**Hand-over after the visit: model-aircraft brand**

The customer sells foam and balsa aeroplane kits under its own name and has everything made under contract. It wants a 17 g digital servo to move the control surfaces. Six or so go into each kit, and some are sold as spares. Volume is 100,000 a year. This is a cheap product: the price decides the order.

**Performance**
- 0.294 N·m stalled at 6 V; a third of that (1 kg at 10 mm) held for long.
- 462°/s running light at 6 V.
- 17 g with its lead, without the horn and what fastens it.
- Standard receiver pulse: neutral at 1.5 ms, 45° for each 0.5 ms. Travel at least ±75° when asked.
- The supplied horn must give at least 25 mm of pushrod stroke at ±45°, with a choice of leverage.

**What it fits**
- Tray pocket 28.5 x 13.5 mm. Two fixing holes of 4.2 mm, 36.8 mm apart on the pocket's long centreline.
- At most 48 mm long over the mountings, 21 mm deep below the tray's face and 22 mm above it, horn included.
- Output near the end where the lead leaves, and the lead below the tray.
- Hobby-standard 25-tooth, 5.8 mm output spline, so that other horns fit.
- Pushrod wire of 0.9 mm, sometimes 1.3 mm.
- Receiver supply of 4.8 to 6.0 V through a three-way JR plug at 2.54 mm pitch; lead at least 160 mm.

**Use**
- −10 to +50 °C, vibration, hard landings. No water rating is asked.
- Owners do try to repair these, so it should come apart.

**Maker**
A moulder of small plastic goods with a hand-assembly line. Its moulds open in a straight line, without slides, and it has no station for machining moulded parts afterwards.

**Design reasoning**

## What the pushrod asks

The stall sets the strength. At 0.294 N·m the pushrod pulls 33 N in the innermost horn hole, at 8.8 mm. The lasting load of 0.098 N·m sets the heat. The pocket leaves a body 28.2 x 13.3 mm; with 1 mm walls the inside is 26.2 x 11.3 mm, so no gear can be much over 11 mm across.

Heights below are from the servo's underside; the tray's face is at 18.6 mm.

## Fitting a large reduction into 26 mm

A small brushed motor, 12 x 10 x 15 mm, gives 3.3 mN·m stalled and 17,000 rpm free at 6 V. The stall needs at least 0.294/(0.0033 x 0.65) = 137:1 at an estimated 65% efficiency, and the speed allows 17,000 x 6/462 = 221:1 before friction. About 180:1 lies between, and lets the board hold the motor's current down.

| Choice | Taken | Alternative, and why it loses |
|---|---|---|
| Gear axes | Two, with gears stacked in turn | One axis per gear, in line: 6.4 + 3 x 6.8 + 6 + 5.4 = 38 mm, against 26.2 |
| Stages | Four | Three equal ones need 40-tooth wheels on 7-tooth pinions, so module 0.26. Even 7.3 mm wide, with the spare stage's room added, the last teeth bear 56/(7.3 x 0.26 x 0.4) = 74 MPa, against 61 |
| Gear material | Plastic | Brass at half the volume still adds 0.45 x 8.5 − 0.9 x 1.4 = 2.6 g, and costs more |
| Board | Flat, under the motor | Beside the motor only 11.3 − 10 = 1.3 mm is left; board and parts need about 2.2 |
| Case | Three pieces, deck in the middle one | Two shells need a loose deck, which is still a third piece and must be held and centred by itself |

The motor stands upright at one end and the output at the other, with a steel pin between them, 6.4 mm from the motor and 6.8 mm from the output. The stages are 7:37, 10:37, 8:26 and 7:20, which is 182:1. Modules grow from 0.3 to 0.5 and faces from 0.8 to 4.8 mm as the torque rises.

## Torque, speed and heat

- **Stall.** The board limits the motor to 0.87 A. Less 0.08 A of idling current, that is 3.3 x 0.79/1.02 = 2.56 mN·m. Times 182 and an estimated 65% efficiency, the output gives 0.30 N·m.
- **Speed.** 17,000 x 6/182 = 560°/s before gear friction.
- **Holding.** Friction now helps, so 0.098 N·m asks at most 0.098/182 = 0.54 mN·m. After 2 s without movement the board drops to 0.32 A, about 0.78 mN·m. The winding then heats with 0.32² x 5.45 = 0.56 W.

## Teeth under a stall

The last mesh carries 0.294/0.005 = 59 N along the pitch circle, or 65 N along the line of pressure. With a tooth-form factor of 0.4, its pinion bears 59/(4.8 x 0.5 x 0.4) = 61 MPa. The stage before carries 0.294/(2.86 x 0.9 x 0.0052) = 22 N, with a tenth lost in the last mesh, and bears 60 MPa. The notch at the root makes that 90, so the three slow gears are glass-filled. Moist PA6-GF30 breaks near 110 MPa, and lower at 50 °C: its margin has to be worked out, and the faces widened if it fails. The first gear's pinion bears about 45 MPa, 68 with the notch; acetal yields near 65, so this gear must go to PBT-GF30. Plastic gears that mesh are of unlike kinds, which wear each other less.

The pin, taken as a beam with that 65 N at one point, bends to 65 x 7.55 x 2.55/10.1/0.17 = about 730 MPa; a dowel of 58 HRC yields only above 1,500 MPa.

## One shaft for output and feedback

The potentiometer sits under the deck on the output's own axis, and its shaft is the output's lower spindle. A flat and a 0.2 mm crush rib join them, so the feedback has no lost motion.

The output's neck runs in the top case, in a full ring 1.8 mm long. With pushrod and mesh pulling together it takes (33 x 17.9 + 65 x 7.9)/12.3 = 90 N: 90/(6 x 1.8) = 8 MPa. The deck's bore, 2.85 mm long and 12.3 mm lower, takes (65 x 4.4 + 33 x 5.6)/12.3 = 38 N when they oppose. The 1.4 mm shaft then bends to 38 x 5.5/0.27 = about 780 MPa at the gear's mouth, so it is bought hardened (420 steel then yields near 1,300 MPa), and the flat stays higher up.

A lug on the output gear meets the ends of a groove in the top case at ±90°. Commands end at ±85°.

## Case and tray

The tabs belong to the top case, which also holds the output, so the pushrod's pull goes straight to the tray. A 33 N pull along the case puts 33 x 18.3/36.8 = 16 N on a tab and about 10 MPa at its root.

Four 1.4 x 22 mm screws run from the bottom corners through the lower two pieces and reach 4.6 mm into the top. The deck carries pin, motor and output shaft seats in one moulding. Its rim centres the top case with 0.01 mm of play a side.

## What each piece is made of

| Piece | Material | Process | What it asks of the shape |
|---|---|---|---|
| Top, middle, bottom | PBT-GF30 | injection moulded | 1 mm walls, 0.5° draft, all features along one line |
| First gear | PBT-GF30; still acetal in the model | injection moulded | gate marks sunk in dimples |
| Second and output gears | PA6-GF30 | injection moulded | same; output cored out from below |
| Third gear | PBT-GF30 | injection moulded | same |
| Motor pinion | brass | turned, hobbed, tumbled | open at both ends |
| Horn | PA6 | injection moulded | flat parting face |
| Label | PET film | die cut | rounded corners |
| Board | FR4 | etched, placed, reflowed | notched for the screw posts |

At 100,000 a year moulds pay for themselves easily. Bought in are motor, potentiometer, gear pin, screws and the lead with its plug.

## Wires

The board carries a controller, a 3.3 V regulator and an H-bridge. The motor's tags are soldered straight into it. The potentiometer's three wires lie folded across the case, long enough to solder both ends outside. The flat lead leaves at the seam 7.2 mm up, where a 1.0 mm notch squeezes its 1.2 mm cores as strain relief.

## Putting it together, and opening it

1. Solder the lead and potentiometer wires to the loose board, then the board to the motor; press on the pinion.
2. Put the potentiometer, then motor and board, into the middle case from below; glue both, without silicone, which fouls brushes.
3. Press in the pin; drop on the first, second and third gears; push on the output gear; grease.
4. Fit the top case, bottom cover and four screws, then the label. Pack the horn and its screw loose.

For repair, the four screws free both covers. The label bridges the upper seam and must be slit to reach the gears.

## Check against the brief

| Target | Verdict |
|---|---|
| 0.294 N·m stalled | To be tested: 0.30 by calculation, with little to spare; the teeth are still open |
| 0.098 N·m for long | To be tested for heat at 50 °C |
| 462°/s | To be tested: 560 before gear friction |
| 17 g | Missed: 18 to 19 g by estimate, mostly case and motor. The case must shed 1 to 2 g by thinner walls or a lighter plastic; how much its bearings and screw posts allow has to be worked out |
| Pocket 28.5 x 13.5 mm | Met for the body as drawn: 28.2 x 13.4 with label, where the last 0.1 mm must be gauged on the first mouldings. Missed for the lead: 1.2 mm thick, it can't pass beside the body unless the tray is notched. The case's end wall must step in at the lead's notch and below it, so that the lead folds down within the body's outline; the board's end and the strain relief then have to be worked out anew. The model that follows has neither this step nor a lighter case yet, and it can't be released for moulds until lead, weight and teeth are put right; the glue can follow |
| Holes, 48 mm length | Met: 4.2 mm at 36.8; 43 mm |
| 21 mm below, 22 above | Met: 18.6 and 19.2 |
| Output and lead at one end, lead below tray | Met: output 6.6 mm from that end, lead 10.9 mm below the tray's face |
| Spline, plug | Met: 25 teeth, 5.8 mm; JR, three-way, 2.54 mm |
| Supply, pulse | To be tested with the board's firmware |
| Lead of 160 mm | Met: 180 |
| Travel ±75° | Met: stops at ±90°, commands end at ±85° |
| Stroke 25 mm, choice of leverage | Met: 2 x 20.2 x sin 45° = 28.6 mm with 0.9 mm wire, and 2 x 18 x sin 45° = 25.5 mm with 1.3 mm wire. In an evenly spaced row the thicker wire's hole would sit at 16.4 mm and give only 23.2 mm. Each wire has two holes: at 20.2 and 12.6 mm for the thin one, at 18 and 8.8 mm for the thick one, which so takes the hardest pull |
| Wire 0.9 and 1.3 mm | Met: 1.0 and 1.4 mm holes |
| −10 to +50 °C, vibration, landings | To be tested |
| Straight moulds | Met: no piece has an undercut |
| No later machining | To be tested: the bores must hold their size as moulded |
| Comes apart for repair | Met for the gears; missed for motor and potentiometer, which are glued in. The glue must be soft enough for both to be pushed out from the gear side; a kind has still to be chosen, and its hold tested in vibration with the motor hot, and under the push that seats the output gear |
| Low price | Not costed: parts, moulding and hand work have to be priced before release |

Weak spots that stay open:
- The gear bores and seats need closer limits than general moulding. The mould steel must be corrected after the first shots and the bores gauged with pins. At the limits the centres of the last three stages open by an estimated 0.11 mm, and their teeth stop overlapping at 0.13; in the first stage it is 0.07 against 0.08. In a stall the pin's bending adds nearly 0.02 mm, which uses up nearly all of the last stage's margin: the limits must be tightened or the teeth made deeper.
- The horn rocks by nearly 2° by estimate; the buyer must say if that will do.
- A hard crash can still strip teeth. The load of a hard landing has to be calculated, and the last stage strengthened if its teeth can't bear it.
- Swapping the output gear pulls on the potentiometer's shaft. Its maker must state the pull it bears, and the crush rib's grip must stay below that.

design.py (build123d, millimetres) builds the pieces and their assembly, and ends with product, the parts list, where each made piece names the folder of its shop programs. Its other words: bodies: what moves as one, the first standing still; joins: how the copies of a body hold; joints: a tree, each at 0 in the pose drawn; stops: copies that meet at the end of a range; couples: gears, screws, belts and cables; cables: drawn only; order: each copy with the way it comes from, and how far; show: about six seconds of the product at work; beside: lies by the product; part_of: the larger machine; yearly: how many are made in a year; spec: the ratings, loads, sizes and flows of such a product; drives: what moves each axis; tools: tool points with their payload; tolerances: datums, sizes and fits that matter, by piece.

FILE: design.py
from collections import namedtuple
from math import acos, atan, cos, degrees, pi, radians, sin, tan

from build123d import *


# The servo's own frame: x along the case toward the lead, z along the shafts, z = 0 at the bottom face.

# Case
LENGTH, WIDTH, CORNER_R, EDGE_R = 28.2, 13.3, 0.6, 0.3  # at the upper seam, where the case is widest
CASE_PLASTIC = "PBT-GF30"
WALL, FLOOR, DRAFT = 1.0, 1.0, 0.5
LOWER_SEAM, UPPER_SEAM = 7.2, 18.6
ROOF, LAND_TOP = 30.0, 30.6
ROOF_STEPS = [(-9, -4, 30.3), (2, 11.3, ROOF)]  # from x, to x, floor: the lows between the roof's lands
DOME_D, DOME_FOOT, DOME_TOP = 12.6, 30.3, 31.8  # a cone over the output gear and its stop lug
BOSS_D, BOSS_TOP = 8.2, 32.2
PIP_D, PIP_TOP = 3.2, 32.4  # over the gear pin
TAB_SPAN, TAB_WIDTH, TAB_T, TAB_R = 43, 13, 1.8, 1.5
TAB_PITCH, TAB_HOLE = 36.8, 4.2
LEAD_IN, FINE_LEAD_IN, LIP_PLAY, INNER_R = 0.3, 0.15, 0.05, 0.3
CEILING_RAISE, CEILING_RAISE_SIDE = 0.5, 10  # under the roof's lands and over the last two gears
GEAR_ROOM_D, PINION_ROOM_D = 11.5, 5.4  # the walls are eased round the wheels, and the ceiling over the last pinion
DECK_BOSS_D, COLLAR_D, REST_D = 3.2, 2.3, 4.4  # the pin's boss, and what the first and the second gear rest on, inside their gates
PILOT_H, PILOT_T, PILOT_GAP, PILOT_PLAY = 1, 0.9, 7.4, 0.01  # the rim that centres the top case, open beside the first gear
FINGER_X, FINGER_Y, FINGER_L, FINGER_W = 9.9, 5, 1.1, 0.9  # two fingers of the middle case hold the board down
LAP_T, LAP_H, LAP_LONG, LAP_SHORT = 0.5, 0.7, 6, 3  # the laps that centre the bottom cover
RIB_T, RIB_GRIP_H, RIB_GUIDE_H, RIB_GRIP, RIB_PITCH = 1, 2.8, 3.5, 0.03, 4  # the ribs that grip the motor and guide the potentiometer
DECK_UNDER = UPPER_SEAM - WALL
MOTOR_RAISE, MOTOR_SEAT_R = 0.6, 0.5  # the deck steps up over the motor
MOTOR_FACE = DECK_UNDER + MOTOR_RAISE
LOW_CEILING = ROOF - WALL
CEILING = LOW_CEILING + CEILING_RAISE
LABEL_L, LABEL_H, LABEL_T, LABEL_R, LABEL_FOOT = 26.8, 13.4, 0.1, 0.5, 7.7

# Screws
SCREW_X, SCREW_Y = 12.5, 5
HEAD_RATIO = 0.95  # a pan head's radius to its thread's diameter
CASE_SCREW_D, CASE_SCREW_L, CASE_SCREW_HEAD_H, CASE_SCREW_TIP_D = 1.4, 22, 1.15, 0.3
CLEAR_D, CORE_D, CORE_DEPTH = 1.5, 1.25, 9.5  # the clearance holes widen by their draft toward the lower seam
POST_R, TOP_POST_R = 1.8, 1.4
RECESS_R, RECESS_H = 1.5, 1.2
HORN_SCREW_D, HORN_SCREW_L, HORN_SCREW_HEAD_H, HORN_SCREW_TIP_D = 2.6, 6, 1.5, 1.9

# Shafts
OUTPUT_X = 7.5
CENTRES, MOTOR_CENTRES = 6.8, 6.4  # from the gear pin to the output, and to the motor
PIN_X = OUTPUT_X - CENTRES
MOTOR_X = PIN_X - MOTOR_CENTRES
PIN_D, PIN_L, PIN_FOOT = 1.2, 13, 18.5
PIN_GRIP, SEAT_PLAY = 0.01, 0.01  # the pin is pressed into the deck and pushed into the top case
RUN_PLAY = 0.02  # of a plastic bore on its ground steel shaft

# Gearing. At 0.294 N m the roots of the last two stages bear 60 MPa, 90 with their notch, so those gears are glass-filled.
# The contact ratio stays over 1 until the centres open by 0.08 mm in the first stage, and by 0.13 in the others.
Teeth = namedtuple("Teeth", "count shift tip_d root_d")
Stage = namedtuple("Stage", "module face backlash pinion wheel")
STAGES = [
    Stage(0.3, 0.8, 0.05, Teeth(7, 0.55, 2.9, 1.68), Teeth(37, -1.17, 11.02, 9.76)),
    Stage(0.3, 1.3, 0.05, Teeth(10, 0.2, 3.69, 2.42), Teeth(37, -0.96, 11.06, 9.76)),
    Stage(0.4, 2.3, 0.04, Teeth(8, 0.4, 4.2, 2.48), Teeth(26, -0.4, 10.96, 9.22)),
    Stage(0.5, 4.8, 0.03, Teeth(7, 0.22, 4.65, 2.58), Teeth(20, -0.12, 10.84, 8.72)),
]
PRESSURE_ANGLE = 25
GEAR_GAP, END_PLAY = 0.25, 0.15
FIRST_Z = 19.4
WHEEL_Z = [FIRST_Z + sum(stage.face + GEAR_GAP for stage in STAGES[:k]) for k in range(4)]  # the undersides of the four wheels
RATIOS = [stage.wheel.count / stage.pinion.count for stage in STAGES]  # 182:1 in all
PINION_Z, PINION_H, PINION_BORE = 19.2, 1.8, 0.95
GATES, GATE_RINGS = 3, [1.7, 3, 3, 3.6]  # the pin gates in each wheel's underside, and the radii that they stand on
DIMPLE_D, DIMPLE_FLOOR_D, DIMPLE_H = 1, 0.8, 0.25  # each gate's mark lies sunk in a dimple

# Output
NECK_D, NECK_PLAY = 6, 0.08  # with the bores' play and the backlash, the horn rocks by under 2 degrees
SPLINE_TEETH, SPLINE_D, SPLINE_ROOT_D, SPLINE_H, SPLINE_TOP = 25, 5.8, 5.2, 3, 35.4  # 25T servo spline
SPLINE_CORE_D, SPLINE_CORE_DEPTH = 2.2, 5.8  # for the horn screw
HUB_D, RIM_D, WEB_T = 3.6, 5.8, 1.5  # the wheel is cored out between hub and rim
TRAVEL = 90  # each way from neutral to the stops
LUG_R, LUG_H, LUG_ANGLE = 4.6, 0.9, 30

# Motor: N20 can
MOTOR_D, MOTOR_FLATS, MOTOR_L = 12, 10, 15
NOSE_D, NOSE_H, TAIL_D, TAIL_H = 4, 0.7, 3.4, 0.8
MOTOR_SHAFT_D, ARMATURE_D, ARMATURE_L, AIR_GAP, BUSH_PLAY = 1, 7.6, 10, 0.2, 0.02
TAG_PITCH, TAG_W, TAG_T, TAG_L = 7, 0.9, 0.3, 1.6

# Potentiometer
POT_D, POT_H, POT_PLAY = 9.6, 4.5, 0.1  # it floats between its ribs until it is glued, and its rotor floats in it
POT_SHAFT_D, POT_COLLAR_D, POT_FLAT, POT_KEY_L, POT_TIP = 1.4, 1.8, 1.1, 2, 28.5
KEY_RIB_W, KEY_GRIP, KEY_CLEAR = 0.2, 0.05, 0.3  # a crush rib presses flat onto flat: no lost motion, yet a thumb pushes the gear on; tip and shoulder stay clear
PEG_D, PEG_X = 1.2, 3.8
WIPER_D, WIPER_T = 7, 1
TERMINAL_PITCH, TERMINAL_Y, TERMINAL_L = 1.8, 3.2, 1.5

# Board
BOARD_L, BOARD_W, BOARD_T, BOARD_PLAY = 25.2, 10.6, 0.8, 0.3
BOARD_NOTCH_R, BOARD_HOLE_D = 2.1, 3.8
BOARD_TOP = MOTOR_FACE - MOTOR_L
REGULATOR_AT, REGULATOR_ROOM, REGULATOR_RELIEF = (6.45, -2.2), 4, 0.2  # the tallest part under the board
TAG_HOLE, WIRE_HOLE = 1.1, 0.7
MOTOR_PADS = [(MOTOR_X, side * TAG_PITCH / 2) for side in (1, -1)]
LEAD_PADS = [(9.3, k * 1.8) for k in (-1, 0, 1)]  # minus, plus, signal
POT_PADS = [(6 + k * TERMINAL_PITCH, 4.1) for k in (-1, 0, 1)]  # ground, wiper, 3.3 V

# Lead and plug
CORE_WIRE_D = 1.2
POT_WIRE_D, POT_WIRE_BEND, POT_LOOP_Y = 0.7, 2.1, -2.8  # 22 mm long, folded across the case
NOTCH_H = 1  # squeezes the lead's insulation, as its strain relief
LEAD_Z = LOWER_SEAM + NOTCH_H / 2
PLUG_L, PLUG_W, PLUG_T, PLUG_PITCH = 14, 7.9, 2.6, 2.54  # JR servo plug
CONTACT_W, CONTACT_L, HEADER_PIN = 1.7, 11, 0.64  # for 0.64 mm square header pins

# Horn
HORN_D, HORN_TIP_D, HORN_TIP_X, HORN_T = 11.4, 5.8, 19.7, 1.8
HORN_HUB_D, HORN_H, HORN_CLEAR_D = 8.5, 5.2, 2.8
SOCKET_DEPTH, SPLINE_GRIP = 2.8, 0.03  # it is pushed onto the spline, and stays there until it is screwed
HORN_HOLES = [(20.2, 1), (18, 1.4), (12.6, 1), (8.8, 1.4)]  # distance from the axis, diameter: two for each pushrod wire
HEAD_SEAT_D, HEAD_SEAT_H = 5.4, 1.6

SCREWS = [(sx * SCREW_X, sy * SCREW_Y) for sx in (1, -1) for sy in (1, -1)]
UP = (Align.CENTER, Align.CENTER, Align.MIN)
DOWN = (Align.CENTER, Align.CENTER, Align.MAX)


def level(z):
    return Plane.XY.offset(z)


def lean(z):
    """How far the draft has drawn the case's skin in at height z."""
    return abs(z - UPPER_SEAM) * tan(radians(DRAFT))


def polar(radius, angle):
    return radius * cos(radians(angle)), radius * sin(radians(angle))


def edges_at(builder, z):
    return builder.edges().filter_by(lambda edge: all(abs((edge @ t).Z - z) < 1e-3 for t in (0, 0.5, 1)))


def skin_outline(z):
    with BuildSketch(level(z)) as outline:
        RectangleRounded(LENGTH - 2 * lean(z), WIDTH - 2 * lean(z), CORNER_R - lean(z))
    return outline.sketch


def room_outline(z, post_r, inset=0.0):
    """The inside of the case at a seam, with a screw post in each corner."""
    with BuildSketch(level(z)) as outline:
        Rectangle(LENGTH - 2 * (lean(z) + WALL + inset), WIDTH - 2 * (lean(z) + WALL + inset))
        with Locations(*SCREWS):
            Circle(post_r + inset, mode=Mode.SUBTRACT)
    return outline.sketch


def lap_outline(play=0.0):
    """Three laps on the inner half of the wall at the lower seam; the lead's end has none."""
    x, y = (size / 2 - lean(LOWER_SEAM) - WALL + LAP_T / 2 for size in (LENGTH, WIDTH))
    with BuildSketch(level(LOWER_SEAM)) as outline:
        with Locations((0, y), (0, -y)):
            Rectangle(LAP_LONG + 2 * play, LAP_T + 2 * play)
        with Locations((-x, 0)):
            Rectangle(LAP_T + 2 * play, LAP_SHORT + 2 * play)
    return outline.sketch


def gear_outline(stage, teeth, turn):
    """Involute teeth with fully round roots; the first tooth points along turn."""
    alpha, pitch_r, step = radians(PRESSURE_ANGLE), stage.module * teeth.count / 2, 360 / teeth.count
    base_r, tip_r, root_r = pitch_r * cos(alpha), teeth.tip_d / 2, teeth.root_d / 2
    thickness = stage.module * (pi / 2 + 2 * teeth.shift * tan(alpha)) - stage.backlash / 2
    start_r = max(root_r + 0.42 * stage.module, base_r)

    def half_angle(r):
        pressure = acos(min(base_r / r, 1))
        return degrees(thickness / (2 * pitch_r) + tan(alpha) - alpha - tan(pressure) + pressure)

    flank = [start_r + (tip_r - start_r) * (k / 5) ** 1.5 for k in range(6)]
    with BuildSketch() as outline:
        with BuildLine():
            for k in range(teeth.count):
                middle = turn + k * step
                for side in (-1, 1):
                    Spline(*[polar(r, middle + side * half_angle(r)) for r in flank])
                ThreePointArc(*[polar(tip_r, middle + side * half_angle(tip_r)) for side in (-1, 0, 1)])
                ThreePointArc(polar(start_r, middle + half_angle(start_r)), polar(root_r, middle + step / 2), polar(start_r, middle + step - half_angle(start_r)))
        make_face()
    return outline.sketch


def pinion_outline(k, facing):
    return gear_outline(STAGES[k], STAGES[k].pinion, facing)


def wheel_outline(k, facing):
    """A gap between two teeth faces the pinion."""
    return gear_outline(STAGES[k], STAGES[k].wheel, facing + 180 / STAGES[k].wheel.count)


def spline_outline(z, play=0.0):
    """25T servo spline."""
    step = 360 / SPLINE_TEETH
    tooth = [(SPLINE_ROOT_D, -0.4), (SPLINE_D, -0.1), (SPLINE_D, 0.1), (SPLINE_ROOT_D, 0.4)]
    with BuildSketch(level(z)) as outline:
        Polygon(*[polar((d + play) / 2, (k + part) * step) for k in range(SPLINE_TEETH) for d, part in tooth], align=None)
    return outline.sketch


def key_outline(z):
    """The potentiometer shaft's end, with one flat."""
    with BuildSketch(level(z)) as outline:
        Circle(POT_SHAFT_D / 2)
        with Locations((POT_FLAT, 0)):
            Rectangle(POT_SHAFT_D, POT_SHAFT_D, mode=Mode.SUBTRACT)
    return outline.sketch


def sector_outline(z, radius, angle):
    with BuildSketch(level(z)) as outline:
        with BuildLine():
            arc = CenterArc((0, 0), radius, -angle / 2, angle)
            Polyline(arc @ 1, (0, 0), arc @ 0)
        make_face()
    return outline.sketch


def make_top_case():
    with BuildPart() as case:
        extrude(skin_outline(UPPER_SEAM), LAND_TOP - UPPER_SEAM, taper=DRAFT)
        fillet(case.edges().group_by(Axis.Z)[-1], EDGE_R)
        with BuildSketch(Plane.XZ):
            for start, end, floor in ROOF_STEPS:
                rise = LAND_TOP - floor
                Polygon((start + rise, floor), (end - rise, floor), (end + rise, LAND_TOP + rise), (start - rise, LAND_TOP + rise), align=None)
        extrude(amount=WIDTH, both=True, mode=Mode.SUBTRACT)
        for x, d, top in ((OUTPUT_X, BOSS_D, BOSS_TOP), (PIN_X, PIP_D, PIP_TOP)):
            with BuildPart() as boss:
                with BuildSketch(level(CEILING)):
                    with Locations((x, 0)):
                        Circle(d / 2)
                extrude(amount=top - CEILING, taper=DRAFT)
                fillet(boss.edges().group_by(Axis.Z)[-1], EDGE_R / 2)
        with BuildSketch(Plane.XZ.shift_origin((OUTPUT_X, 0, 0))):
            Polygon((0, ROOF), (DOME_D / 2, ROOF), (DOME_D / 2, DOME_FOOT), (BOSS_D / 2 - EDGE_R / 2, DOME_TOP + EDGE_R / 2), (0, DOME_TOP), align=None)
        revolve(axis=Axis((OUTPUT_X, 0, 0), (0, 0, 1)))
        # Mounting tabs
        with BuildSketch(level(UPPER_SEAM)):
            RectangleRounded(TAB_SPAN, TAB_WIDTH, TAB_R)
        extrude(amount=TAB_T, taper=2 * DRAFT)
        with Locations(level(UPPER_SEAM)), GridLocations(TAB_PITCH, 0, 2, 1):
            Cylinder(TAB_HOLE / 2, TAB_T, align=UP, mode=Mode.SUBTRACT)
        # Gear room, eased round the wheels and higher under the lands and the dome
        extrude(room_outline(UPPER_SEAM, TOP_POST_R), LOW_CEILING - UPPER_SEAM, taper=DRAFT, mode=Mode.SUBTRACT)
        fillet(edges_at(case, LOW_CEILING), INNER_R)
        for x, top in ((PIN_X, WHEEL_Z[3] + GEAR_GAP), (OUTPUT_X, CEILING)):
            with Locations((x, 0, UPPER_SEAM)):
                Cone(GEAR_ROOM_D / 2, GEAR_ROOM_D / 2 - lean(top), top - UPPER_SEAM, align=UP, mode=Mode.SUBTRACT)
        with BuildSketch(level(LOW_CEILING)):
            with Locations((MOTOR_X, 0)):
                RectangleRounded(CEILING_RAISE_SIDE, CEILING_RAISE_SIDE, WALL)
        extrude(amount=CEILING_RAISE, taper=30, mode=Mode.SUBTRACT)
        with Locations((PIN_X, 0, LOW_CEILING)):
            Cone(PINION_ROOM_D / 2, PINION_ROOM_D / 2 - FINE_LEAD_IN, CEILING_RAISE, align=UP, mode=Mode.SUBTRACT)
        # The output's upper bearing, and the groove whose ends stop its lug
        with Locations((OUTPUT_X, 0, CEILING)):
            Cylinder((NECK_D + NECK_PLAY) / 2, BOSS_TOP - CEILING, align=UP, mode=Mode.SUBTRACT)
            Cone((NECK_D + NECK_PLAY) / 2 + LEAD_IN, (NECK_D + NECK_PLAY) / 2, LEAD_IN, align=UP, mode=Mode.SUBTRACT)
        extrude(Pos(OUTPUT_X, 0) * sector_outline(CEILING, LUG_R + END_PLAY, 2 * TRAVEL + LUG_ANGLE), LUG_H, mode=Mode.SUBTRACT)
        # The gear pin's upper seat
        with Locations((PIN_X, 0, CEILING)):
            Cylinder((PIN_D + SEAT_PLAY) / 2, PIN_FOOT + PIN_L + END_PLAY - CEILING, align=UP, mode=Mode.SUBTRACT)
            Cone(PIN_D / 2 + LEAD_IN, PIN_D / 2, LEAD_IN, align=UP, mode=Mode.SUBTRACT)
        with Locations(level(UPPER_SEAM)), Locations(*SCREWS):
            Cone(CORE_D / 2, CORE_D / 2 - lean(UPPER_SEAM + CORE_DEPTH), CORE_DEPTH, align=UP, mode=Mode.SUBTRACT)
            Cone(CLEAR_D / 2, CLEAR_D / 2 - LEAD_IN, LEAD_IN, align=UP, mode=Mode.SUBTRACT)
    return case.part


def make_middle_case():
    with BuildPart() as case:
        extrude(skin_outline(UPPER_SEAM), LOWER_SEAM - UPPER_SEAM, taper=DRAFT)
        extrude(room_outline(LOWER_SEAM, POST_R), DECK_UNDER - LOWER_SEAM, taper=DRAFT, mode=Mode.SUBTRACT)
        fillet(edges_at(case, DECK_UNDER), INNER_R)
        extrude(lap_outline(), -LAP_H)
        # Pilot rim
        with BuildSketch(level(UPPER_SEAM)):
            add(room_outline(UPPER_SEAM, TOP_POST_R, PILOT_PLAY))
            add(room_outline(UPPER_SEAM, TOP_POST_R, PILOT_PLAY + PILOT_T), mode=Mode.SUBTRACT)
        extrude(amount=PILOT_H)
        chamfer(case.faces().sort_by(Axis.Z)[-1].outer_wire().edges(), LEAD_IN)
        with Locations((PIN_X, 0, UPPER_SEAM + MOTOR_RAISE)):
            Box(PILOT_GAP, WIDTH, PILOT_H, align=UP, mode=Mode.SUBTRACT)
        # The deck's step over the motor
        with BuildSketch(level(UPPER_SEAM)):
            with Locations((MOTOR_X, 0)):
                Rectangle(MOTOR_D + 2 * WALL, MOTOR_FLATS)
            add(room_outline(UPPER_SEAM, TOP_POST_R, PILOT_T / 2), mode=Mode.INTERSECT)
        extrude(amount=MOTOR_RAISE)
        # The pin's boss, with a collar under the first gear
        with Locations((PIN_X, 0, UPPER_SEAM)):
            Cylinder(DECK_BOSS_D / 2, MOTOR_RAISE, align=UP)
            Cylinder(COLLAR_D / 2, WHEEL_Z[0] - UPPER_SEAM, align=UP)
        # The output's lower bearing: its bore takes the shaft's side load, and its top, through the second gear, a push on the spline
        with BuildSketch(level(UPPER_SEAM)):
            with Locations((OUTPUT_X, 0)):
                Circle(REST_D / 2)
            with Locations((PIN_X, 0)):
                Circle(STAGES[0].wheel.tip_d / 2 + END_PLAY, mode=Mode.SUBTRACT)
        extrude(amount=WHEEL_Z[1] - UPPER_SEAM)
        # Bulkhead, and ribs that grip the motor's can and guide the potentiometer
        side, end = WIDTH / 2 - WALL / 2, LENGTH / 2 - WALL / 2
        bulkhead = MOTOR_X + MOTOR_D / 2 - RIB_GRIP
        with BuildSketch(level(DECK_UNDER)) as ribs:
            with Locations((bulkhead + WALL / 2, 0)):
                Rectangle(WALL, 2 * side)
            with Locations((MOTOR_X - RIB_PITCH / 2, 0), (MOTOR_X + RIB_PITCH / 2, 0), (OUTPUT_X, 0)):
                Rectangle(RIB_T, 2 * side)
            Rectangle(2 * end, RIB_T)
            add(Pos(MOTOR_X, 0) * motor_outline(0, -RIB_GRIP), mode=Mode.SUBTRACT)
            with Locations((OUTPUT_X, 0)):
                Circle((POT_D + POT_PLAY) / 2, mode=Mode.SUBTRACT)
        extrude(amount=-RIB_GRIP_H)
        extrude(Pos(0, 0, -RIB_GRIP_H) * ribs.sketch, -RIB_GUIDE_H, taper=2 * DRAFT)
        # The fingers that hold the board down, each on a pad that joins it to wall and post
        with BuildSketch(level(DECK_UNDER)):
            with Locations((FINGER_X + FINGER_L / 2, 0)), GridLocations(0, 2 * FINGER_Y + FINGER_W, 1, 2):
                Rectangle(2 * FINGER_L + 2 * lean(LOWER_SEAM), 2 * FINGER_W + 2 * lean(LOWER_SEAM))
        extrude(amount=LOWER_SEAM - DECK_UNDER, taper=DRAFT)
        with BuildSketch(level(LOWER_SEAM)):
            with Locations((FINGER_X, 0)), GridLocations(0, 2 * FINGER_Y, 1, 2):
                Rectangle(FINGER_L, FINGER_W)
        extrude(amount=BOARD_TOP - LOWER_SEAM, taper=DRAFT)
        # The motor's seat, and the holes in the deck
        extrude(Pos(MOTOR_X, 0) * motor_outline(DECK_UNDER, -RIB_GRIP), MOTOR_RAISE, mode=Mode.SUBTRACT)
        fillet(edges_at(case, MOTOR_FACE), MOTOR_SEAT_R)
        for x, z, d in ((MOTOR_X, MOTOR_FACE, NOSE_D), (OUTPUT_X, DECK_UNDER, POT_SHAFT_D + RUN_PLAY), (OUTPUT_X + PEG_X, DECK_UNDER, PEG_D + POT_PLAY)):
            with Locations((x, 0, z)):
                Cylinder(d / 2, WHEEL_Z[1] - z, align=UP, mode=Mode.SUBTRACT)
                Cone(d / 2 + LEAD_IN, d / 2, LEAD_IN, align=UP, mode=Mode.SUBTRACT)
        with Locations((PIN_X, 0, FIRST_Z)):
            Cylinder((PIN_D - PIN_GRIP) / 2, FIRST_Z - PIN_FOOT, align=DOWN, mode=Mode.SUBTRACT)
            Cone(PIN_D / 2 - FINE_LEAD_IN / 3, PIN_D / 2 + 2 * FINE_LEAD_IN / 3, FINE_LEAD_IN, align=DOWN, mode=Mode.SUBTRACT)
        with Locations(level(LOWER_SEAM)), Locations(*SCREWS):
            Cone(CLEAR_D / 2 + lean(LOWER_SEAM), CLEAR_D / 2, UPPER_SEAM - LOWER_SEAM, align=UP, mode=Mode.SUBTRACT)
        # The notch that pinches the lead against the bottom cover
        with Locations((LENGTH / 2, 0, LOWER_SEAM)):
            Box(4 * WALL, 3 * CORE_WIRE_D, NOTCH_H, align=UP, mode=Mode.SUBTRACT)
    return case.part


def make_bottom_cover():
    with BuildPart() as cover:
        extrude(skin_outline(LOWER_SEAM), -LOWER_SEAM, taper=DRAFT)
        fillet(cover.edges().group_by(Axis.Z)[0], EDGE_R)
        extrude(room_outline(LOWER_SEAM, POST_R), FLOOR - LOWER_SEAM, taper=DRAFT, mode=Mode.SUBTRACT)
        fillet(edges_at(cover, FLOOR), INNER_R)
        # A relief under the board's regulator
        with BuildSketch(level(FLOOR)):
            with Locations(REGULATOR_AT):
                RectangleRounded(REGULATOR_ROOM, REGULATOR_ROOM, WALL / 2)
        extrude(amount=-REGULATOR_RELIEF, taper=30, mode=Mode.SUBTRACT)
        # Steps over the screw recesses stand just clear of the board's corners: they catch it in a crash, and never clamp it to the motor
        with BuildSketch(level(FLOOR)):
            with Locations(*SCREWS):
                Circle(RECESS_R + WALL)
            Rectangle(LENGTH - 2 * WALL, WIDTH - 2 * WALL, mode=Mode.INTERSECT)
        extrude(amount=BOARD_TOP - BOARD_T - BOARD_PLAY - FLOOR)
        extrude(lap_outline(LIP_PLAY), -LAP_H - 2 * LIP_PLAY, mode=Mode.SUBTRACT)
        # Corner recesses for the screw heads
        with BuildSketch():
            with GridLocations(2 * (SCREW_X + RECESS_R), 2 * (SCREW_Y + RECESS_R), 2, 2):
                RectangleRounded(4 * RECESS_R, 4 * RECESS_R, RECESS_R)
        extrude(amount=RECESS_H, mode=Mode.SUBTRACT)
        with Locations(level(RECESS_H)), Locations(*SCREWS):
            Cone(CLEAR_D / 2, CLEAR_D / 2 + lean(RECESS_H) - lean(LOWER_SEAM), LOWER_SEAM - RECESS_H, align=UP, mode=Mode.SUBTRACT)
    return cover.part


def make_label():
    with BuildPart() as label:
        with BuildSketch():
            RectangleRounded(LABEL_L, LABEL_H, LABEL_R)
        extrude(amount=LABEL_T)
    return label.part


def make_motor_pinion():
    with BuildPart() as pinion:
        extrude(pinion_outline(0, 0), PINION_H)
        Cylinder(PINION_BORE / 2, PINION_H, align=UP, mode=Mode.SUBTRACT)
    return pinion.part


def compound_gear(k, wheel_faces, pinion_faces, shaft_d, height):
    """The wheel of one stage with the pinion of the next on top of it."""
    bore_r = (shaft_d + RUN_PLAY) / 2
    with BuildPart() as gear:
        extrude(wheel_outline(k, wheel_faces), STAGES[k].face)
        extrude(pinion_outline(k + 1, pinion_faces), height)
        Cylinder(bore_r, height, align=UP, mode=Mode.SUBTRACT)
        Cone(bore_r + FINE_LEAD_IN, bore_r, FINE_LEAD_IN, align=UP, mode=Mode.SUBTRACT)
        with PolarLocations(GATE_RINGS[k], GATES):
            Cone(DIMPLE_D / 2, DIMPLE_FLOOR_D / 2, DIMPLE_H, align=UP, mode=Mode.SUBTRACT)
    return gear.part


def make_first_gear():
    return compound_gear(0, 180, 0, PIN_D, WHEEL_Z[2] - WHEEL_Z[0])


def make_second_gear():
    return compound_gear(1, 180, 180, POT_SHAFT_D, WHEEL_Z[3] - WHEEL_Z[1])


def make_third_gear():
    return compound_gear(2, 0, 0, PIN_D, CEILING - END_PLAY - WHEEL_Z[2])


def make_output_gear():
    face, top, socket = STAGES[3].face, SPLINE_TOP - WHEEL_Z[3], POT_TIP + KEY_CLEAR - WHEEL_Z[3]
    with BuildPart() as gear:
        extrude(wheel_outline(3, 180), face)
        Cylinder(NECK_D / 2, top - SPLINE_H, align=UP)
        # The stop lug stands on teeth that never come into mesh
        extrude(sector_outline(0, LUG_R, LUG_ANGLE), face + LUG_H)
        extrude(spline_outline(top - SPLINE_H), SPLINE_H)
        with BuildSketch(Plane.XZ):
            # The spline's lead-in
            Polygon((SPLINE_D / 2 - 1.5 * LEAD_IN, top), (NECK_D / 2, top - 2 * LEAD_IN), (NECK_D / 2, top), align=None)
            # The groove between hub and rim
            with Locations(((HUB_D + RIM_D) / 4, 0)):
                Trapezoid((RIM_D - HUB_D) / 2, face - WEB_T, 90 - 2 * DRAFT, align=(Align.CENTER, Align.MIN))
        revolve(axis=Axis.Z, mode=Mode.SUBTRACT)
        with Locations((0, 0, top)):
            Cylinder(SPLINE_CORE_D / 2, SPLINE_CORE_DEPTH, align=DOWN, mode=Mode.SUBTRACT)
            Cone(SPLINE_CORE_D / 2, SPLINE_CORE_D / 2 + LEAD_IN, LEAD_IN, align=DOWN, mode=Mode.SUBTRACT)
        fillet(edges_at(gear, face - WEB_T), INNER_R)
        # The hub stands on the second gear; its socket only turns the potentiometer's shaft, and is round where that bends most
        Cylinder(POT_SHAFT_D / 2, socket - POT_KEY_L, align=UP, mode=Mode.SUBTRACT)
        with BuildSketch(level(socket)):
            add(key_outline(0))
            with Locations((KEY_GRIP - POT_SHAFT_D, 0)):  # the crush rib, opposite the flat
                Rectangle(POT_SHAFT_D, KEY_RIB_W, mode=Mode.SUBTRACT)
        extrude(amount=-POT_KEY_L, mode=Mode.SUBTRACT)
        Cone(POT_SHAFT_D / 2 + FINE_LEAD_IN, POT_SHAFT_D / 2, FINE_LEAD_IN, align=UP, mode=Mode.SUBTRACT)
        with PolarLocations(GATE_RINGS[3], GATES):
            Cone(DIMPLE_D / 2, DIMPLE_FLOOR_D / 2, DIMPLE_H, align=UP, mode=Mode.SUBTRACT)
    return gear.part


def make_horn():
    """Socket up; the arm points along +x."""
    with BuildPart() as horn:
        with BuildSketch():
            slant = degrees(acos((HORN_D - HORN_TIP_D) / 2 / HORN_TIP_X))
            with BuildLine():
                root = CenterArc((0, 0), HORN_D / 2, slant, 360 - 2 * slant)
                tip = CenterArc((HORN_TIP_X, 0), HORN_TIP_D / 2, -slant, 2 * slant)
                Line(root @ 1, tip @ 0)
                Line(tip @ 1, root @ 0)
            make_face()
        extrude(amount=HORN_T, taper=2 * DRAFT)
        with BuildSketch(level(HORN_T)):
            Circle(HORN_HUB_D / 2)
        extrude(amount=HORN_H - HORN_T, taper=2 * DRAFT)
        fillet(horn.edges().group_by(Axis.Z)[-1], EDGE_R)
        fillet(edges_at(horn, HORN_T), EDGE_R)
        extrude(spline_outline(HORN_H, -SPLINE_GRIP), -SOCKET_DEPTH, mode=Mode.SUBTRACT)
        with Locations((0, 0, HORN_H)):
            Cone(SPLINE_ROOT_D / 2 - LEAD_IN / 3, SPLINE_D / 2 + LEAD_IN / 3, 1.5 * LEAD_IN, align=DOWN, mode=Mode.SUBTRACT)
        Cylinder(HORN_CLEAR_D / 2, HORN_H, align=UP, mode=Mode.SUBTRACT)
        Cylinder(HEAD_SEAT_D / 2, HEAD_SEAT_H, align=UP, mode=Mode.SUBTRACT)
        for x, d in HORN_HOLES:
            with Locations((x, 0)):
                Cylinder(d / 2, HORN_T, align=UP, mode=Mode.SUBTRACT)
    return horn.part


def make_control_board():
    """In the servo's x and y; its underside is at z = 0."""
    with BuildPart() as board:
        with BuildSketch():
            Rectangle(BOARD_L, BOARD_W)
            with Locations(*SCREWS):
                Circle(BOARD_NOTCH_R, mode=Mode.SUBTRACT)
            with Locations((MOTOR_X, 0)):
                Circle(BOARD_HOLE_D / 2, mode=Mode.SUBTRACT)
            with Locations(*MOTOR_PADS):
                Circle(TAG_HOLE / 2, mode=Mode.SUBTRACT)
            with Locations(*LEAD_PADS, *POT_PADS):
                Circle(WIRE_HOLE / 2, mode=Mode.SUBTRACT)
        extrude(amount=BOARD_T)
    return board.part


def motor_outline(z, grown=0.0):
    with BuildSketch(level(z)) as outline:
        Circle(MOTOR_D / 2 + grown)
        Rectangle(2 * MOTOR_D, MOTOR_FLATS + 2 * grown, mode=Mode.INTERSECT)
    return outline.sketch


def make_motor_can():
    """The front face is at z = 0."""
    with BuildPart() as can:
        extrude(motor_outline(0), -MOTOR_L)
        fillet(can.edges().group_by(Axis.Z)[-1], 2 * EDGE_R)
        Cylinder(NOSE_D / 2, NOSE_H, align=UP)
        with Locations((0, 0, -MOTOR_L)):
            Cylinder(TAIL_D / 2, TAIL_H, align=DOWN)
            with GridLocations(0, TAG_PITCH, 1, 2):
                Box(TAG_W, TAG_T, TAG_L, align=DOWN)
        with Locations((0, 0, -WALL)):
            Cylinder(ARMATURE_D / 2 + AIR_GAP, ARMATURE_L + 2 * AIR_GAP, align=DOWN, mode=Mode.SUBTRACT)
        with Locations((0, 0, NOSE_H)):
            Cylinder((MOTOR_SHAFT_D + BUSH_PLAY) / 2, NOSE_H + MOTOR_L + AIR_GAP, align=DOWN, mode=Mode.SUBTRACT)
    return can.part


def make_motor_rotor():
    with BuildPart() as rotor:
        with Locations((0, 0, -MOTOR_L)):
            Cylinder(MOTOR_SHAFT_D / 2, MOTOR_L + PINION_Z + PINION_H - MOTOR_FACE, align=UP)
        chamfer(rotor.edges().group_by(Axis.Z)[-1], FINE_LEAD_IN)
        with Locations((0, 0, -WALL - AIR_GAP)):
            Cylinder(ARMATURE_D / 2, ARMATURE_L, align=DOWN)
    return rotor.part


def make_potentiometer():
    """The face that seats under the deck is at z = 0."""
    with BuildPart() as pot:
        Cylinder(POT_D / 2, POT_H, align=DOWN)
        chamfer(pot.edges().group_by(Axis.Z)[-1], LEAD_IN)
        with Locations((PEG_X, 0)):
            Cylinder(PEG_D / 2, WALL, align=UP)
        with Locations((0, TERMINAL_Y, -POT_H)), GridLocations(TERMINAL_PITCH, 0, 3, 1):
            Box(TAG_W, TAG_T, TERMINAL_L, align=DOWN)
        with Locations((0, 0, -POT_H / 2)):
            Cylinder(WIPER_D / 2 + AIR_GAP, WIPER_T + POT_PLAY, mode=Mode.SUBTRACT)
        Cylinder((POT_COLLAR_D + POT_PLAY) / 2, 2 * POT_H, mode=Mode.SUBTRACT)
    return pot.part


def make_potentiometer_shaft():
    key = POT_TIP - POT_KEY_L - DECK_UNDER
    with BuildPart() as shaft:
        with Locations((0, 0, -POT_H)):
            Cylinder(POT_COLLAR_D / 2, POT_H - KEY_CLEAR, align=UP)
        with Locations((0, 0, -POT_H / 2)):
            Cylinder(WIPER_D / 2, WIPER_T)
            Cylinder(POT_SHAFT_D / 2, POT_H / 2 + key, align=UP)
        extrude(key_outline(key), POT_KEY_L)
        chamfer(shaft.edges().group_by(Axis.Z)[-1], FINE_LEAD_IN)
    return shaft.part


def make_gear_pin():
    with BuildPart() as pin:
        Cylinder(PIN_D / 2, PIN_L, align=UP)
        chamfer(pin.edges().filter_by(GeomType.CIRCLE), PIN_D / 10)
    return pin.part


def tapping_screw(d, length, head_h, tip_d):
    """Pan head with a cross recess; its proportions go by the thread's diameter."""
    head_r = HEAD_RATIO * d
    with BuildPart() as screw:
        with BuildSketch(Plane.XZ):
            with BuildLine():
                Polyline((0.64 * d, head_h), (0, head_h), (0, -length), (tip_d / 2, -length), (d / 2, d - tip_d - length), (d / 2, 0), (head_r, 0), (head_r, head_h / 2))
                TangentArc((head_r, head_h / 2), (0.64 * d, head_h), tangent=(0, 1))
            make_face()
        revolve(axis=Axis.Z)
        for plane in (Plane.XZ, Plane.YZ):
            with BuildSketch(plane):
                Polygon((-d / 2, head_h), (-d / 8, head_h - d / 2), (d / 8, head_h - d / 2), (d / 2, head_h), align=None)
            extrude(amount=d / 10, both=True, mode=Mode.SUBTRACT)
    return screw.part


def make_case_screw():
    return tapping_screw(CASE_SCREW_D, CASE_SCREW_L, CASE_SCREW_HEAD_H, CASE_SCREW_TIP_D)


def make_horn_screw():
    return tapping_screw(HORN_SCREW_D, HORN_SCREW_L, HORN_SCREW_HEAD_H, HORN_SCREW_TIP_D)


def make_plug_housing():
    """The lead comes in at z = 0; two bevelled edges key it in the receiver."""
    with BuildPart() as plug:
        Box(PLUG_W, PLUG_T, PLUG_L, align=UP)
        chamfer(plug.edges().filter_by(Axis.Z).group_by(Axis.Y)[-1], 2 * LEAD_IN)
        with GridLocations(PLUG_PITCH, 0, 3, 1):
            Box(CONTACT_W, CONTACT_W, PLUG_L - WALL, align=UP, mode=Mode.SUBTRACT)
            Box(WALL, WALL, PLUG_L, align=UP, mode=Mode.SUBTRACT)
        with Locations((0, PLUG_T / 2, PLUG_L / 2)), GridLocations(PLUG_PITCH, 0, 3, 1):
            Box(WALL, PLUG_T, PLUG_L / 4, mode=Mode.SUBTRACT)
    return plug.part


def make_plug_contact():
    with BuildPart() as contact:
        Box(CONTACT_W, CONTACT_W, CONTACT_L, align=UP)
        with Locations((0, 0, CONTACT_L)):
            Box(HEADER_PIN, HEADER_PIN, CONTACT_L / 2, align=DOWN, mode=Mode.SUBTRACT)
    return contact.part


# Places
SERVO = Pos(0, 0, WIDTH / 2) * Rot(-90, 0, 0)
LABEL_PLACE = SERVO * Pos(0, -WIDTH / 2, UPPER_SEAM) * Rot(90 + DRAFT, 0, 0) * Pos(0, LABEL_FOOT + LABEL_H / 2 - UPPER_SEAM, 0)
HORN_PLACE = Pos(-57.7, 22.8) * Rot(0, 0, -94)
SCREW_TILT = degrees(atan((HEAD_RATIO - 0.5) * HORN_SCREW_D / (HORN_SCREW_L - HORN_SCREW_D + HORN_SCREW_TIP_D)))
SCREW_PLACE = Pos(-80.4, 22.3, HEAD_RATIO * HORN_SCREW_D * cos(radians(SCREW_TILT))) * Rot(0, 0, -4) * Rot(SCREW_TILT - 90, 0, 0)
PLUG_X, PLUG_Y = 84, -7
PLUG_PLACE = Pos(PLUG_X, PLUG_Y, PLUG_T / 2) * Rot(90, 0, 0)
CONTACT_Z = PLUG_L - WALL - CONTACT_L
ALONG, BACK = [0, 1, 0], [0, -1, 0]

# The lead's middle core, 180 mm from the case to the plug: x, y, z, heading, dip, and the ribbon's twist from upright
LEAD_WAY = [(19, 8.4, 6.4, 12, 6, 0), (29, 12.3, 4.8, 32, 8, 22), (38, 23.2, 3, 62, 6, 68), (47.6, 43.2, 1.2, 64, 3, 90), (57, 62.7, 0.6, 64, 0, 90),
            (73, 73, 0.6, 0, 0, 90), (PLUG_X, 60, 0.6, -90, 0, 90), (PLUG_X, PLUG_Y + 12, 0.6, -90, 0, 90)]


def spot(x, y, z):
    return [x, z, WIDTH / 2 - y]


def lead_core(k, colour):
    """Core k (-1, 0, 1) of the ribbon: from its pad up to the notch, out, and on to its contact in the plug."""
    pad_x, pad_y = LEAD_PADS[k + 1]
    way = [(spot(pad_x, pad_y, BOARD_TOP), ALONG), (spot(LENGTH / 2 - WALL, k * CORE_WIRE_D, LEAD_Z), [1, 0, 0]), (spot(LENGTH / 2, k * CORE_WIRE_D, LEAD_Z), [1, 0, 0])]
    for x, y, z, heading, dip, twist in LEAD_WAY:
        up, right = polar(-k * CORE_WIRE_D, twist)
        aside_x, aside_y = polar(right, heading - 90)
        way.append(([x + aside_x, y + aside_y, z + up], [*polar(1, heading), -tan(radians(dip))]))
    way += [([PLUG_X + k * PLUG_PITCH, y, PLUG_T / 2], BACK) for y in (PLUG_Y, PLUG_Y - CONTACT_Z)]
    return {"d": CORE_WIRE_D, "finish": colour, "through": [["case", point, direction] for point, direction in way]}


def pot_wire(k, colour):
    """From its terminal across the case and back to its pad: slack enough to solder both ends outside, and to put the potentiometer in first."""
    x, (pad_x, pad_y), bend = OUTPUT_X + k * TERMINAL_PITCH, POT_PADS[k + 1], POT_WIRE_BEND
    loop_x, across, home = (x + pad_x) / 2, [0, 0, 1], [0, 0, -1]
    way = [((x, TERMINAL_Y, DECK_UNDER - POT_H - TERMINAL_L), BACK), ((x, TERMINAL_Y - bend, BOARD_TOP + 3 * bend), across),
           ((loop_x, POT_LOOP_Y, BOARD_TOP + 3 * bend), across), ((loop_x, POT_LOOP_Y - bend, BOARD_TOP + 2 * bend), BACK), ((loop_x, POT_LOOP_Y, BOARD_TOP + bend), home),
           ((pad_x, pad_y - bend, BOARD_TOP + bend), home), ((pad_x, pad_y, BOARD_TOP), BACK)]
    return {"d": POT_WIRE_D, "finish": colour, "through": [["case", spot(*point), direction] for point, direction in way]}


def shaft_hinge(name, body, x, z):
    return {"name": name, "type": "hinge", "on": "case", "moves": body, "at": spot(x, 0, z), "axis": ALONG}

if __name__ == "__main__":
    case_screw, contact = make_case_screw(), make_plug_contact()
    assembly = Compound(children=[
        SERVO * make_middle_case(),  # Middle case-1
        SERVO * make_top_case(),  # Top case-1
        SERVO * make_bottom_cover(),  # Bottom cover-1
        *[SERVO * Pos(x, y, RECESS_H) * Rot(180, 0, 0) * case_screw for x, y in SCREWS],  # Case screw
        LABEL_PLACE * make_label(),  # Label-1
        SERVO * Pos(MOTOR_X, 0, MOTOR_FACE) * make_motor_can(),  # Motor can-1
        SERVO * Pos(MOTOR_X, 0, MOTOR_FACE) * make_motor_rotor(),  # Motor rotor-1
        SERVO * Pos(MOTOR_X, 0, PINION_Z) * make_motor_pinion(),  # Motor pinion-1
        SERVO * Pos(PIN_X, 0, PIN_FOOT) * make_gear_pin(),  # Gear pin-1
        SERVO * Pos(PIN_X, 0, WHEEL_Z[0]) * make_first_gear(),  # First gear-1
        SERVO * Pos(OUTPUT_X, 0, WHEEL_Z[1]) * make_second_gear(),  # Second gear-1
        SERVO * Pos(PIN_X, 0, WHEEL_Z[2]) * make_third_gear(),  # Third gear-1
        SERVO * Pos(OUTPUT_X, 0, WHEEL_Z[3]) * make_output_gear(),  # Output gear-1
        SERVO * Pos(OUTPUT_X, 0, DECK_UNDER) * make_potentiometer(),  # Potentiometer-1
        SERVO * Pos(OUTPUT_X, 0, DECK_UNDER) * make_potentiometer_shaft(),  # Potentiometer shaft-1
        SERVO * Pos(0, 0, BOARD_TOP - BOARD_T) * make_control_board(),  # Control board-1
        PLUG_PLACE * make_plug_housing(),  # Plug housing-1
        *[PLUG_PLACE * Pos(k * PLUG_PITCH, 0, CONTACT_Z) * contact for k in (-1, 0, 1)],  # Plug contact
        HORN_PLACE * make_horn(),  # Horn-1
        SCREW_PLACE * make_horn_screw(),  # Horn screw-1
    ])

MOTOR = "brushed DC motor 12 x 10 x 15, rare-earth magnets, 6 V, 17000 rpm, stall 3.3 mN m at 1.1 A, knurled 1 mm shaft"
POT = "servo potentiometer 5 kOhm linear, 220 degrees, hardened and flatted 1.4 mm shaft"
PLUG = "JR servo plug, 3 crimp contacts at 2.54 mm, 3 A, on a 180 mm 28 AWG lead"
CASE_SCREWS = [f"Case screw-{k}" for k in range(1, 5)]
BORE_BAND, SEAT_POSITION = 0.03, 0.06
NECK_BAND = [-BORE_BAND / 2, BORE_BAND / 2]

product = {
    "name": "17 g digital servo",
    "yearly": 100000,
    "pieces": {
        "Top case": {"folder": "top_case", "material": CASE_PLASTIC, "finish": "black plastic"},
        "Middle case": {"folder": "middle_case", "material": CASE_PLASTIC, "finish": "black plastic"},
        "Bottom cover": {"folder": "bottom_cover", "material": CASE_PLASTIC, "finish": "black plastic"},
        "Label": {"folder": "label", "material": "PET", "finish": "#24427c plastic"},
        "Motor pinion": {"folder": "motor_pinion", "material": "brass C360", "finish": "brass"},
        "First gear": {"folder": "first_gear", "material": "acetal (POM)", "finish": "white plastic"},
        "Second gear": {"folder": "second_gear", "material": "PA6-GF30", "finish": "white plastic"},
        "Third gear": {"folder": "third_gear", "material": "PBT-GF30", "finish": "white plastic"},
        "Output gear": {"folder": "output_gear", "material": "PA6-GF30", "finish": "white plastic"},
        "Horn": {"folder": "horn", "material": "PA6", "finish": "#e9e8e2 plastic"},
        "Control board": {"folder": "control_board", "material": "FR4", "finish": "#1d6b3a plastic"},
        "Motor can": {"bought": MOTOR, "material": "steel", "finish": "zinc steel", "grams": 4.5},
        "Motor rotor": {"bought": MOTOR, "material": "steel", "finish": "steel", "grams": 1.8},
        "Potentiometer": {"bought": POT, "material": "PBT-GF30", "finish": "#b5672f plastic", "grams": 0.5},
        "Potentiometer shaft": {"bought": POT, "material": "stainless steel 420", "finish": "steel", "grams": 0.3},
        "Gear pin": {"bought": f"dowel pin {PIN_D} x {PIN_L}, hardened to 58 HRC and ground", "material": "bearing steel 100Cr6", "finish": "steel", "grams": 0.1},
        "Case screw": {"bought": f"TAPPING {CASE_SCREW_D}x{CASE_SCREW_L}", "finish": "blackened steel"},
        "Horn screw": {"bought": f"pan head self-tapping screw {HORN_SCREW_D} x {HORN_SCREW_L}, blunt, nickel plated", "material": "steel", "finish": "nickel", "grams": 0.4,
                       "threads": [{"male": True, "d": HORN_SCREW_D, "pitch": -1, "from": [0, 0, 0], "to": [0, 0, -HORN_SCREW_L]}]},
        "Plug housing": {"bought": PLUG, "material": "PA6", "finish": "black plastic", "grams": 1.8},  # with its lead
        "Plug contact": {"bought": PLUG, "material": "phosphor bronze", "finish": "gold", "grams": 0.08},
    },
    "bodies": {
        "case": ["Middle case-1"],
        "output": ["Output gear-1", "Potentiometer shaft-1"],
        "third gear": ["Third gear-1"],
        "second gear": ["Second gear-1"],
        "first gear": ["First gear-1"],
        "rotor": ["Motor rotor-1", "Motor pinion-1"],
    },
    "joins": [
        ["Motor pinion-1", "Motor rotor-1", "press"],
        ["Output gear-1", "Potentiometer shaft-1", "press"],
        ["Gear pin-1", "Middle case-1", "press"],
        ["Motor can-1", "Middle case-1", "glue"],
        ["Potentiometer-1", "Middle case-1", "glue"],
        ["Control board-1", "Motor can-1", "solder"],
        ["Label-1", "Middle case-1", "glue"],
        ["Label-1", "Top case-1", "glue"],
    ],
    "joints": [
        {**shaft_hinge("output", "output", OUTPUT_X, ROOF), "range": [-TRAVEL, TRAVEL]},
        shaft_hinge("third gear", "third gear", PIN_X, WHEEL_Z[3]),
        shaft_hinge("second gear", "second gear", OUTPUT_X, WHEEL_Z[2]),
        shaft_hinge("first gear", "first gear", PIN_X, WHEEL_Z[1]),
        shaft_hinge("rotor", "rotor", MOTOR_X, MOTOR_FACE),
    ],
    "stops": [{"joint": "output", "at": end, "between": ["Output gear-1", "Top case-1"]} for end in (-TRAVEL, TRAVEL)],
    "couples": [
        {"follows": "third gear", "drive": "output", "ratio": -RATIOS[3], "between": ["Third gear-1", "Output gear-1"]},
        {"follows": "second gear", "drive": "third gear", "ratio": -RATIOS[2], "between": ["Second gear-1", "Third gear-1"]},
        {"follows": "first gear", "drive": "second gear", "ratio": -RATIOS[1], "between": ["First gear-1", "Second gear-1"]},
        {"follows": "rotor", "drive": "first gear", "ratio": -RATIOS[0], "between": ["Motor pinion-1", "First gear-1"]},
    ],
    # Through 182:1 at 65 %, the motor gives 0.29 N m and 60 degrees in 0.14 s at 4.8 V; at 6 V it takes 0.11 s, and the current limit holds it to 0.3 N m.
    "drives": [{"joint": "output", "by": ["Motor can-1", "Motor rotor-1"], "rated": 0.098, "peak": 0.294, "speed": 462, "brake": False}],
    "tools": [{"on": "Output gear-1", "at": spot(OUTPUT_X, 0, SPLINE_TOP), "payload_kg": 1}],
    # Supply: 4.8 to 6 V from the receiver, under 20 mA idle, 0.9 A stalled, 1.5 A at a reversal, by the brown (minus) and red (plus) cores to J1.
    # Logic: 3.3 V, 5 mA, from the regulator U2 to the controller U1 and the potentiometer.
    # Command: a pulse of 1.5 ms at neutral, with 45 degrees for each 0.5 ms, by the orange core to J1, and through R1 to U1, which goes no further than 85 degrees, short of the stops.
    # Motor: an H-bridge of two P- and two N-channel MOSFETs (Q1 to Q4, 4 A); its tags are soldered straight into the board at M1.
    # Overload: the bridge returns through the 40 milliohm shunt R9, which U1 reads. It limits the motor to 0.87 A, and after 2 s without movement to 0.32 A (0.6 W, the lasting torque).
    # Potentiometer: three wires to RV1's pads; its wiper goes to an analogue input of U1.
    # There is no fuse, brake or stop button: the servo stops when the receiver's supply is cut.
    "cables": [
        lead_core(-1, "#4a2420 plastic"), lead_core(0, "#c8281e plastic"), lead_core(1, "#ea6a1e plastic"),
        pot_wire(-1, "black plastic"), pot_wire(0, "white plastic"), pot_wire(1, "red plastic"),
    ],
    "order": [
        {"put": ["Middle case-1"]},
        # All soldering is done outside the case: first the lead and the potentiometer's wires to the loose board, then the board to the motor
        {"group": "drive", "steps": [
            {"put": ["Control board-1"]},
            {"put": ["Plug housing-1", "Plug contact-1", "Plug contact-2", "Plug contact-3"], "from": [0, 0, 1], "travel": 15},
            {"put": ["Motor can-1", "Motor rotor-1"], "from": ALONG, "travel": 8},
            {"put": ["Motor pinion-1"], "from": ALONG, "travel": 5},  # an anvil backs the motor's tail through the board's hole
        ]},
        {"put": ["Potentiometer-1", "Potentiometer shaft-1"], "from": BACK, "travel": 28},  # on its wires, just ahead of the drive
        {"put": ["@drive"], "from": BACK, "travel": 20},  # the lead is laid in its notch
        {"put": ["Gear pin-1"], "from": ALONG, "travel": 5},
        {"put": ["First gear-1"], "from": ALONG, "travel": 15},
        {"put": ["Second gear-1"], "from": ALONG, "travel": 15},
        {"put": ["Third gear-1"], "from": ALONG, "travel": 15},
        {"put": ["Output gear-1"], "from": ALONG, "travel": 15},  # pushed on until it stands on the second gear; then the teeth are greased
        {"put": ["Top case-1"], "from": ALONG, "travel": 20},
        {"put": ["Bottom cover-1"], "from": BACK, "travel": 10},
        {"put": CASE_SCREWS, "from": BACK, "travel": 25},
        {"put": ["Label-1"], "from": [0, 0, 1], "travel": 5},
        {"put": ["Horn-1", "Horn screw-1"], "from": [0, 0, 1], "travel": 15},
    ],
    "show": [
        {"move": {"output": 45}, "seconds": 0.8}, {"move": {"output": -45}, "seconds": 1.2}, {"move": {"output": 85}, "seconds": 1.4},
        {"move": {"output": -85}, "seconds": 1.7}, {"move": {"output": 0}, "seconds": 0.9},
    ],
    # As for all fine moulded gearing, the steel of these seats and bores is corrected after the first shots, and they are gauged with pins
    "tolerances": {
        "Middle case": {
            "datums": [[OUTPUT_X, REST_D, UPPER_SEAM], [PIN_X, 0, FIRST_Z - WALL / 2]],
            "features": [
                {"at": [PIN_X, 0, FIRST_Z - WALL / 2], "d": PIN_D - PIN_GRIP, "size": [-PIN_GRIP, PIN_GRIP]},
                {"at": [MOTOR_X, 0, MOTOR_FACE + NOSE_H], "d": NOSE_D, "size": [-BORE_BAND, 0], "position": SEAT_POSITION},
                {"at": [OUTPUT_X, 0, FIRST_Z], "d": POT_SHAFT_D + RUN_PLAY, "size": [0, BORE_BAND], "position": SEAT_POSITION},
            ],
        },
        "Top case": {
            "datums": [[TAB_PITCH / 2, TAB_HOLE, UPPER_SEAM], [PIN_X, 0, CEILING + WALL]],
            "features": [
                {"at": [PIN_X, 0, CEILING + WALL], "d": PIN_D + SEAT_PLAY, "size": [-SEAT_PLAY, SEAT_PLAY]},
                {"at": [OUTPUT_X, 0, BOSS_TOP - WALL], "d": NECK_D + NECK_PLAY, "size": NECK_BAND, "position": SEAT_POSITION},
            ],
        },
        "Output gear": {
            "features": [
                {"at": [0, 0, BOSS_TOP - WALL - WHEEL_Z[3]], "d": NECK_D, "size": NECK_BAND},
                {"at": [0, 0, WALL], "d": POT_SHAFT_D, "size": [0, BORE_BAND]},  # one core pin forms the socket, and the band holds from rib to flat too
            ],
        },
        **{name: {"features": [{"at": [0, 0, WALL], "d": d + RUN_PLAY, "size": [0, BORE_BAND]}]} for name, d in (("First gear", PIN_D), ("Second gear", POT_SHAFT_D), ("Third gear", PIN_D))},
    },
    "part_of": "model aeroplane",
    "beside": ["Horn-1", "Horn screw-1"],
    "spec": {"grams": 17, "volts": 6, "celsius": [-10, 50], "loads": [{"joint": "output", "newton_metres": 0.294}]},  # the mass is without horn and screw
}
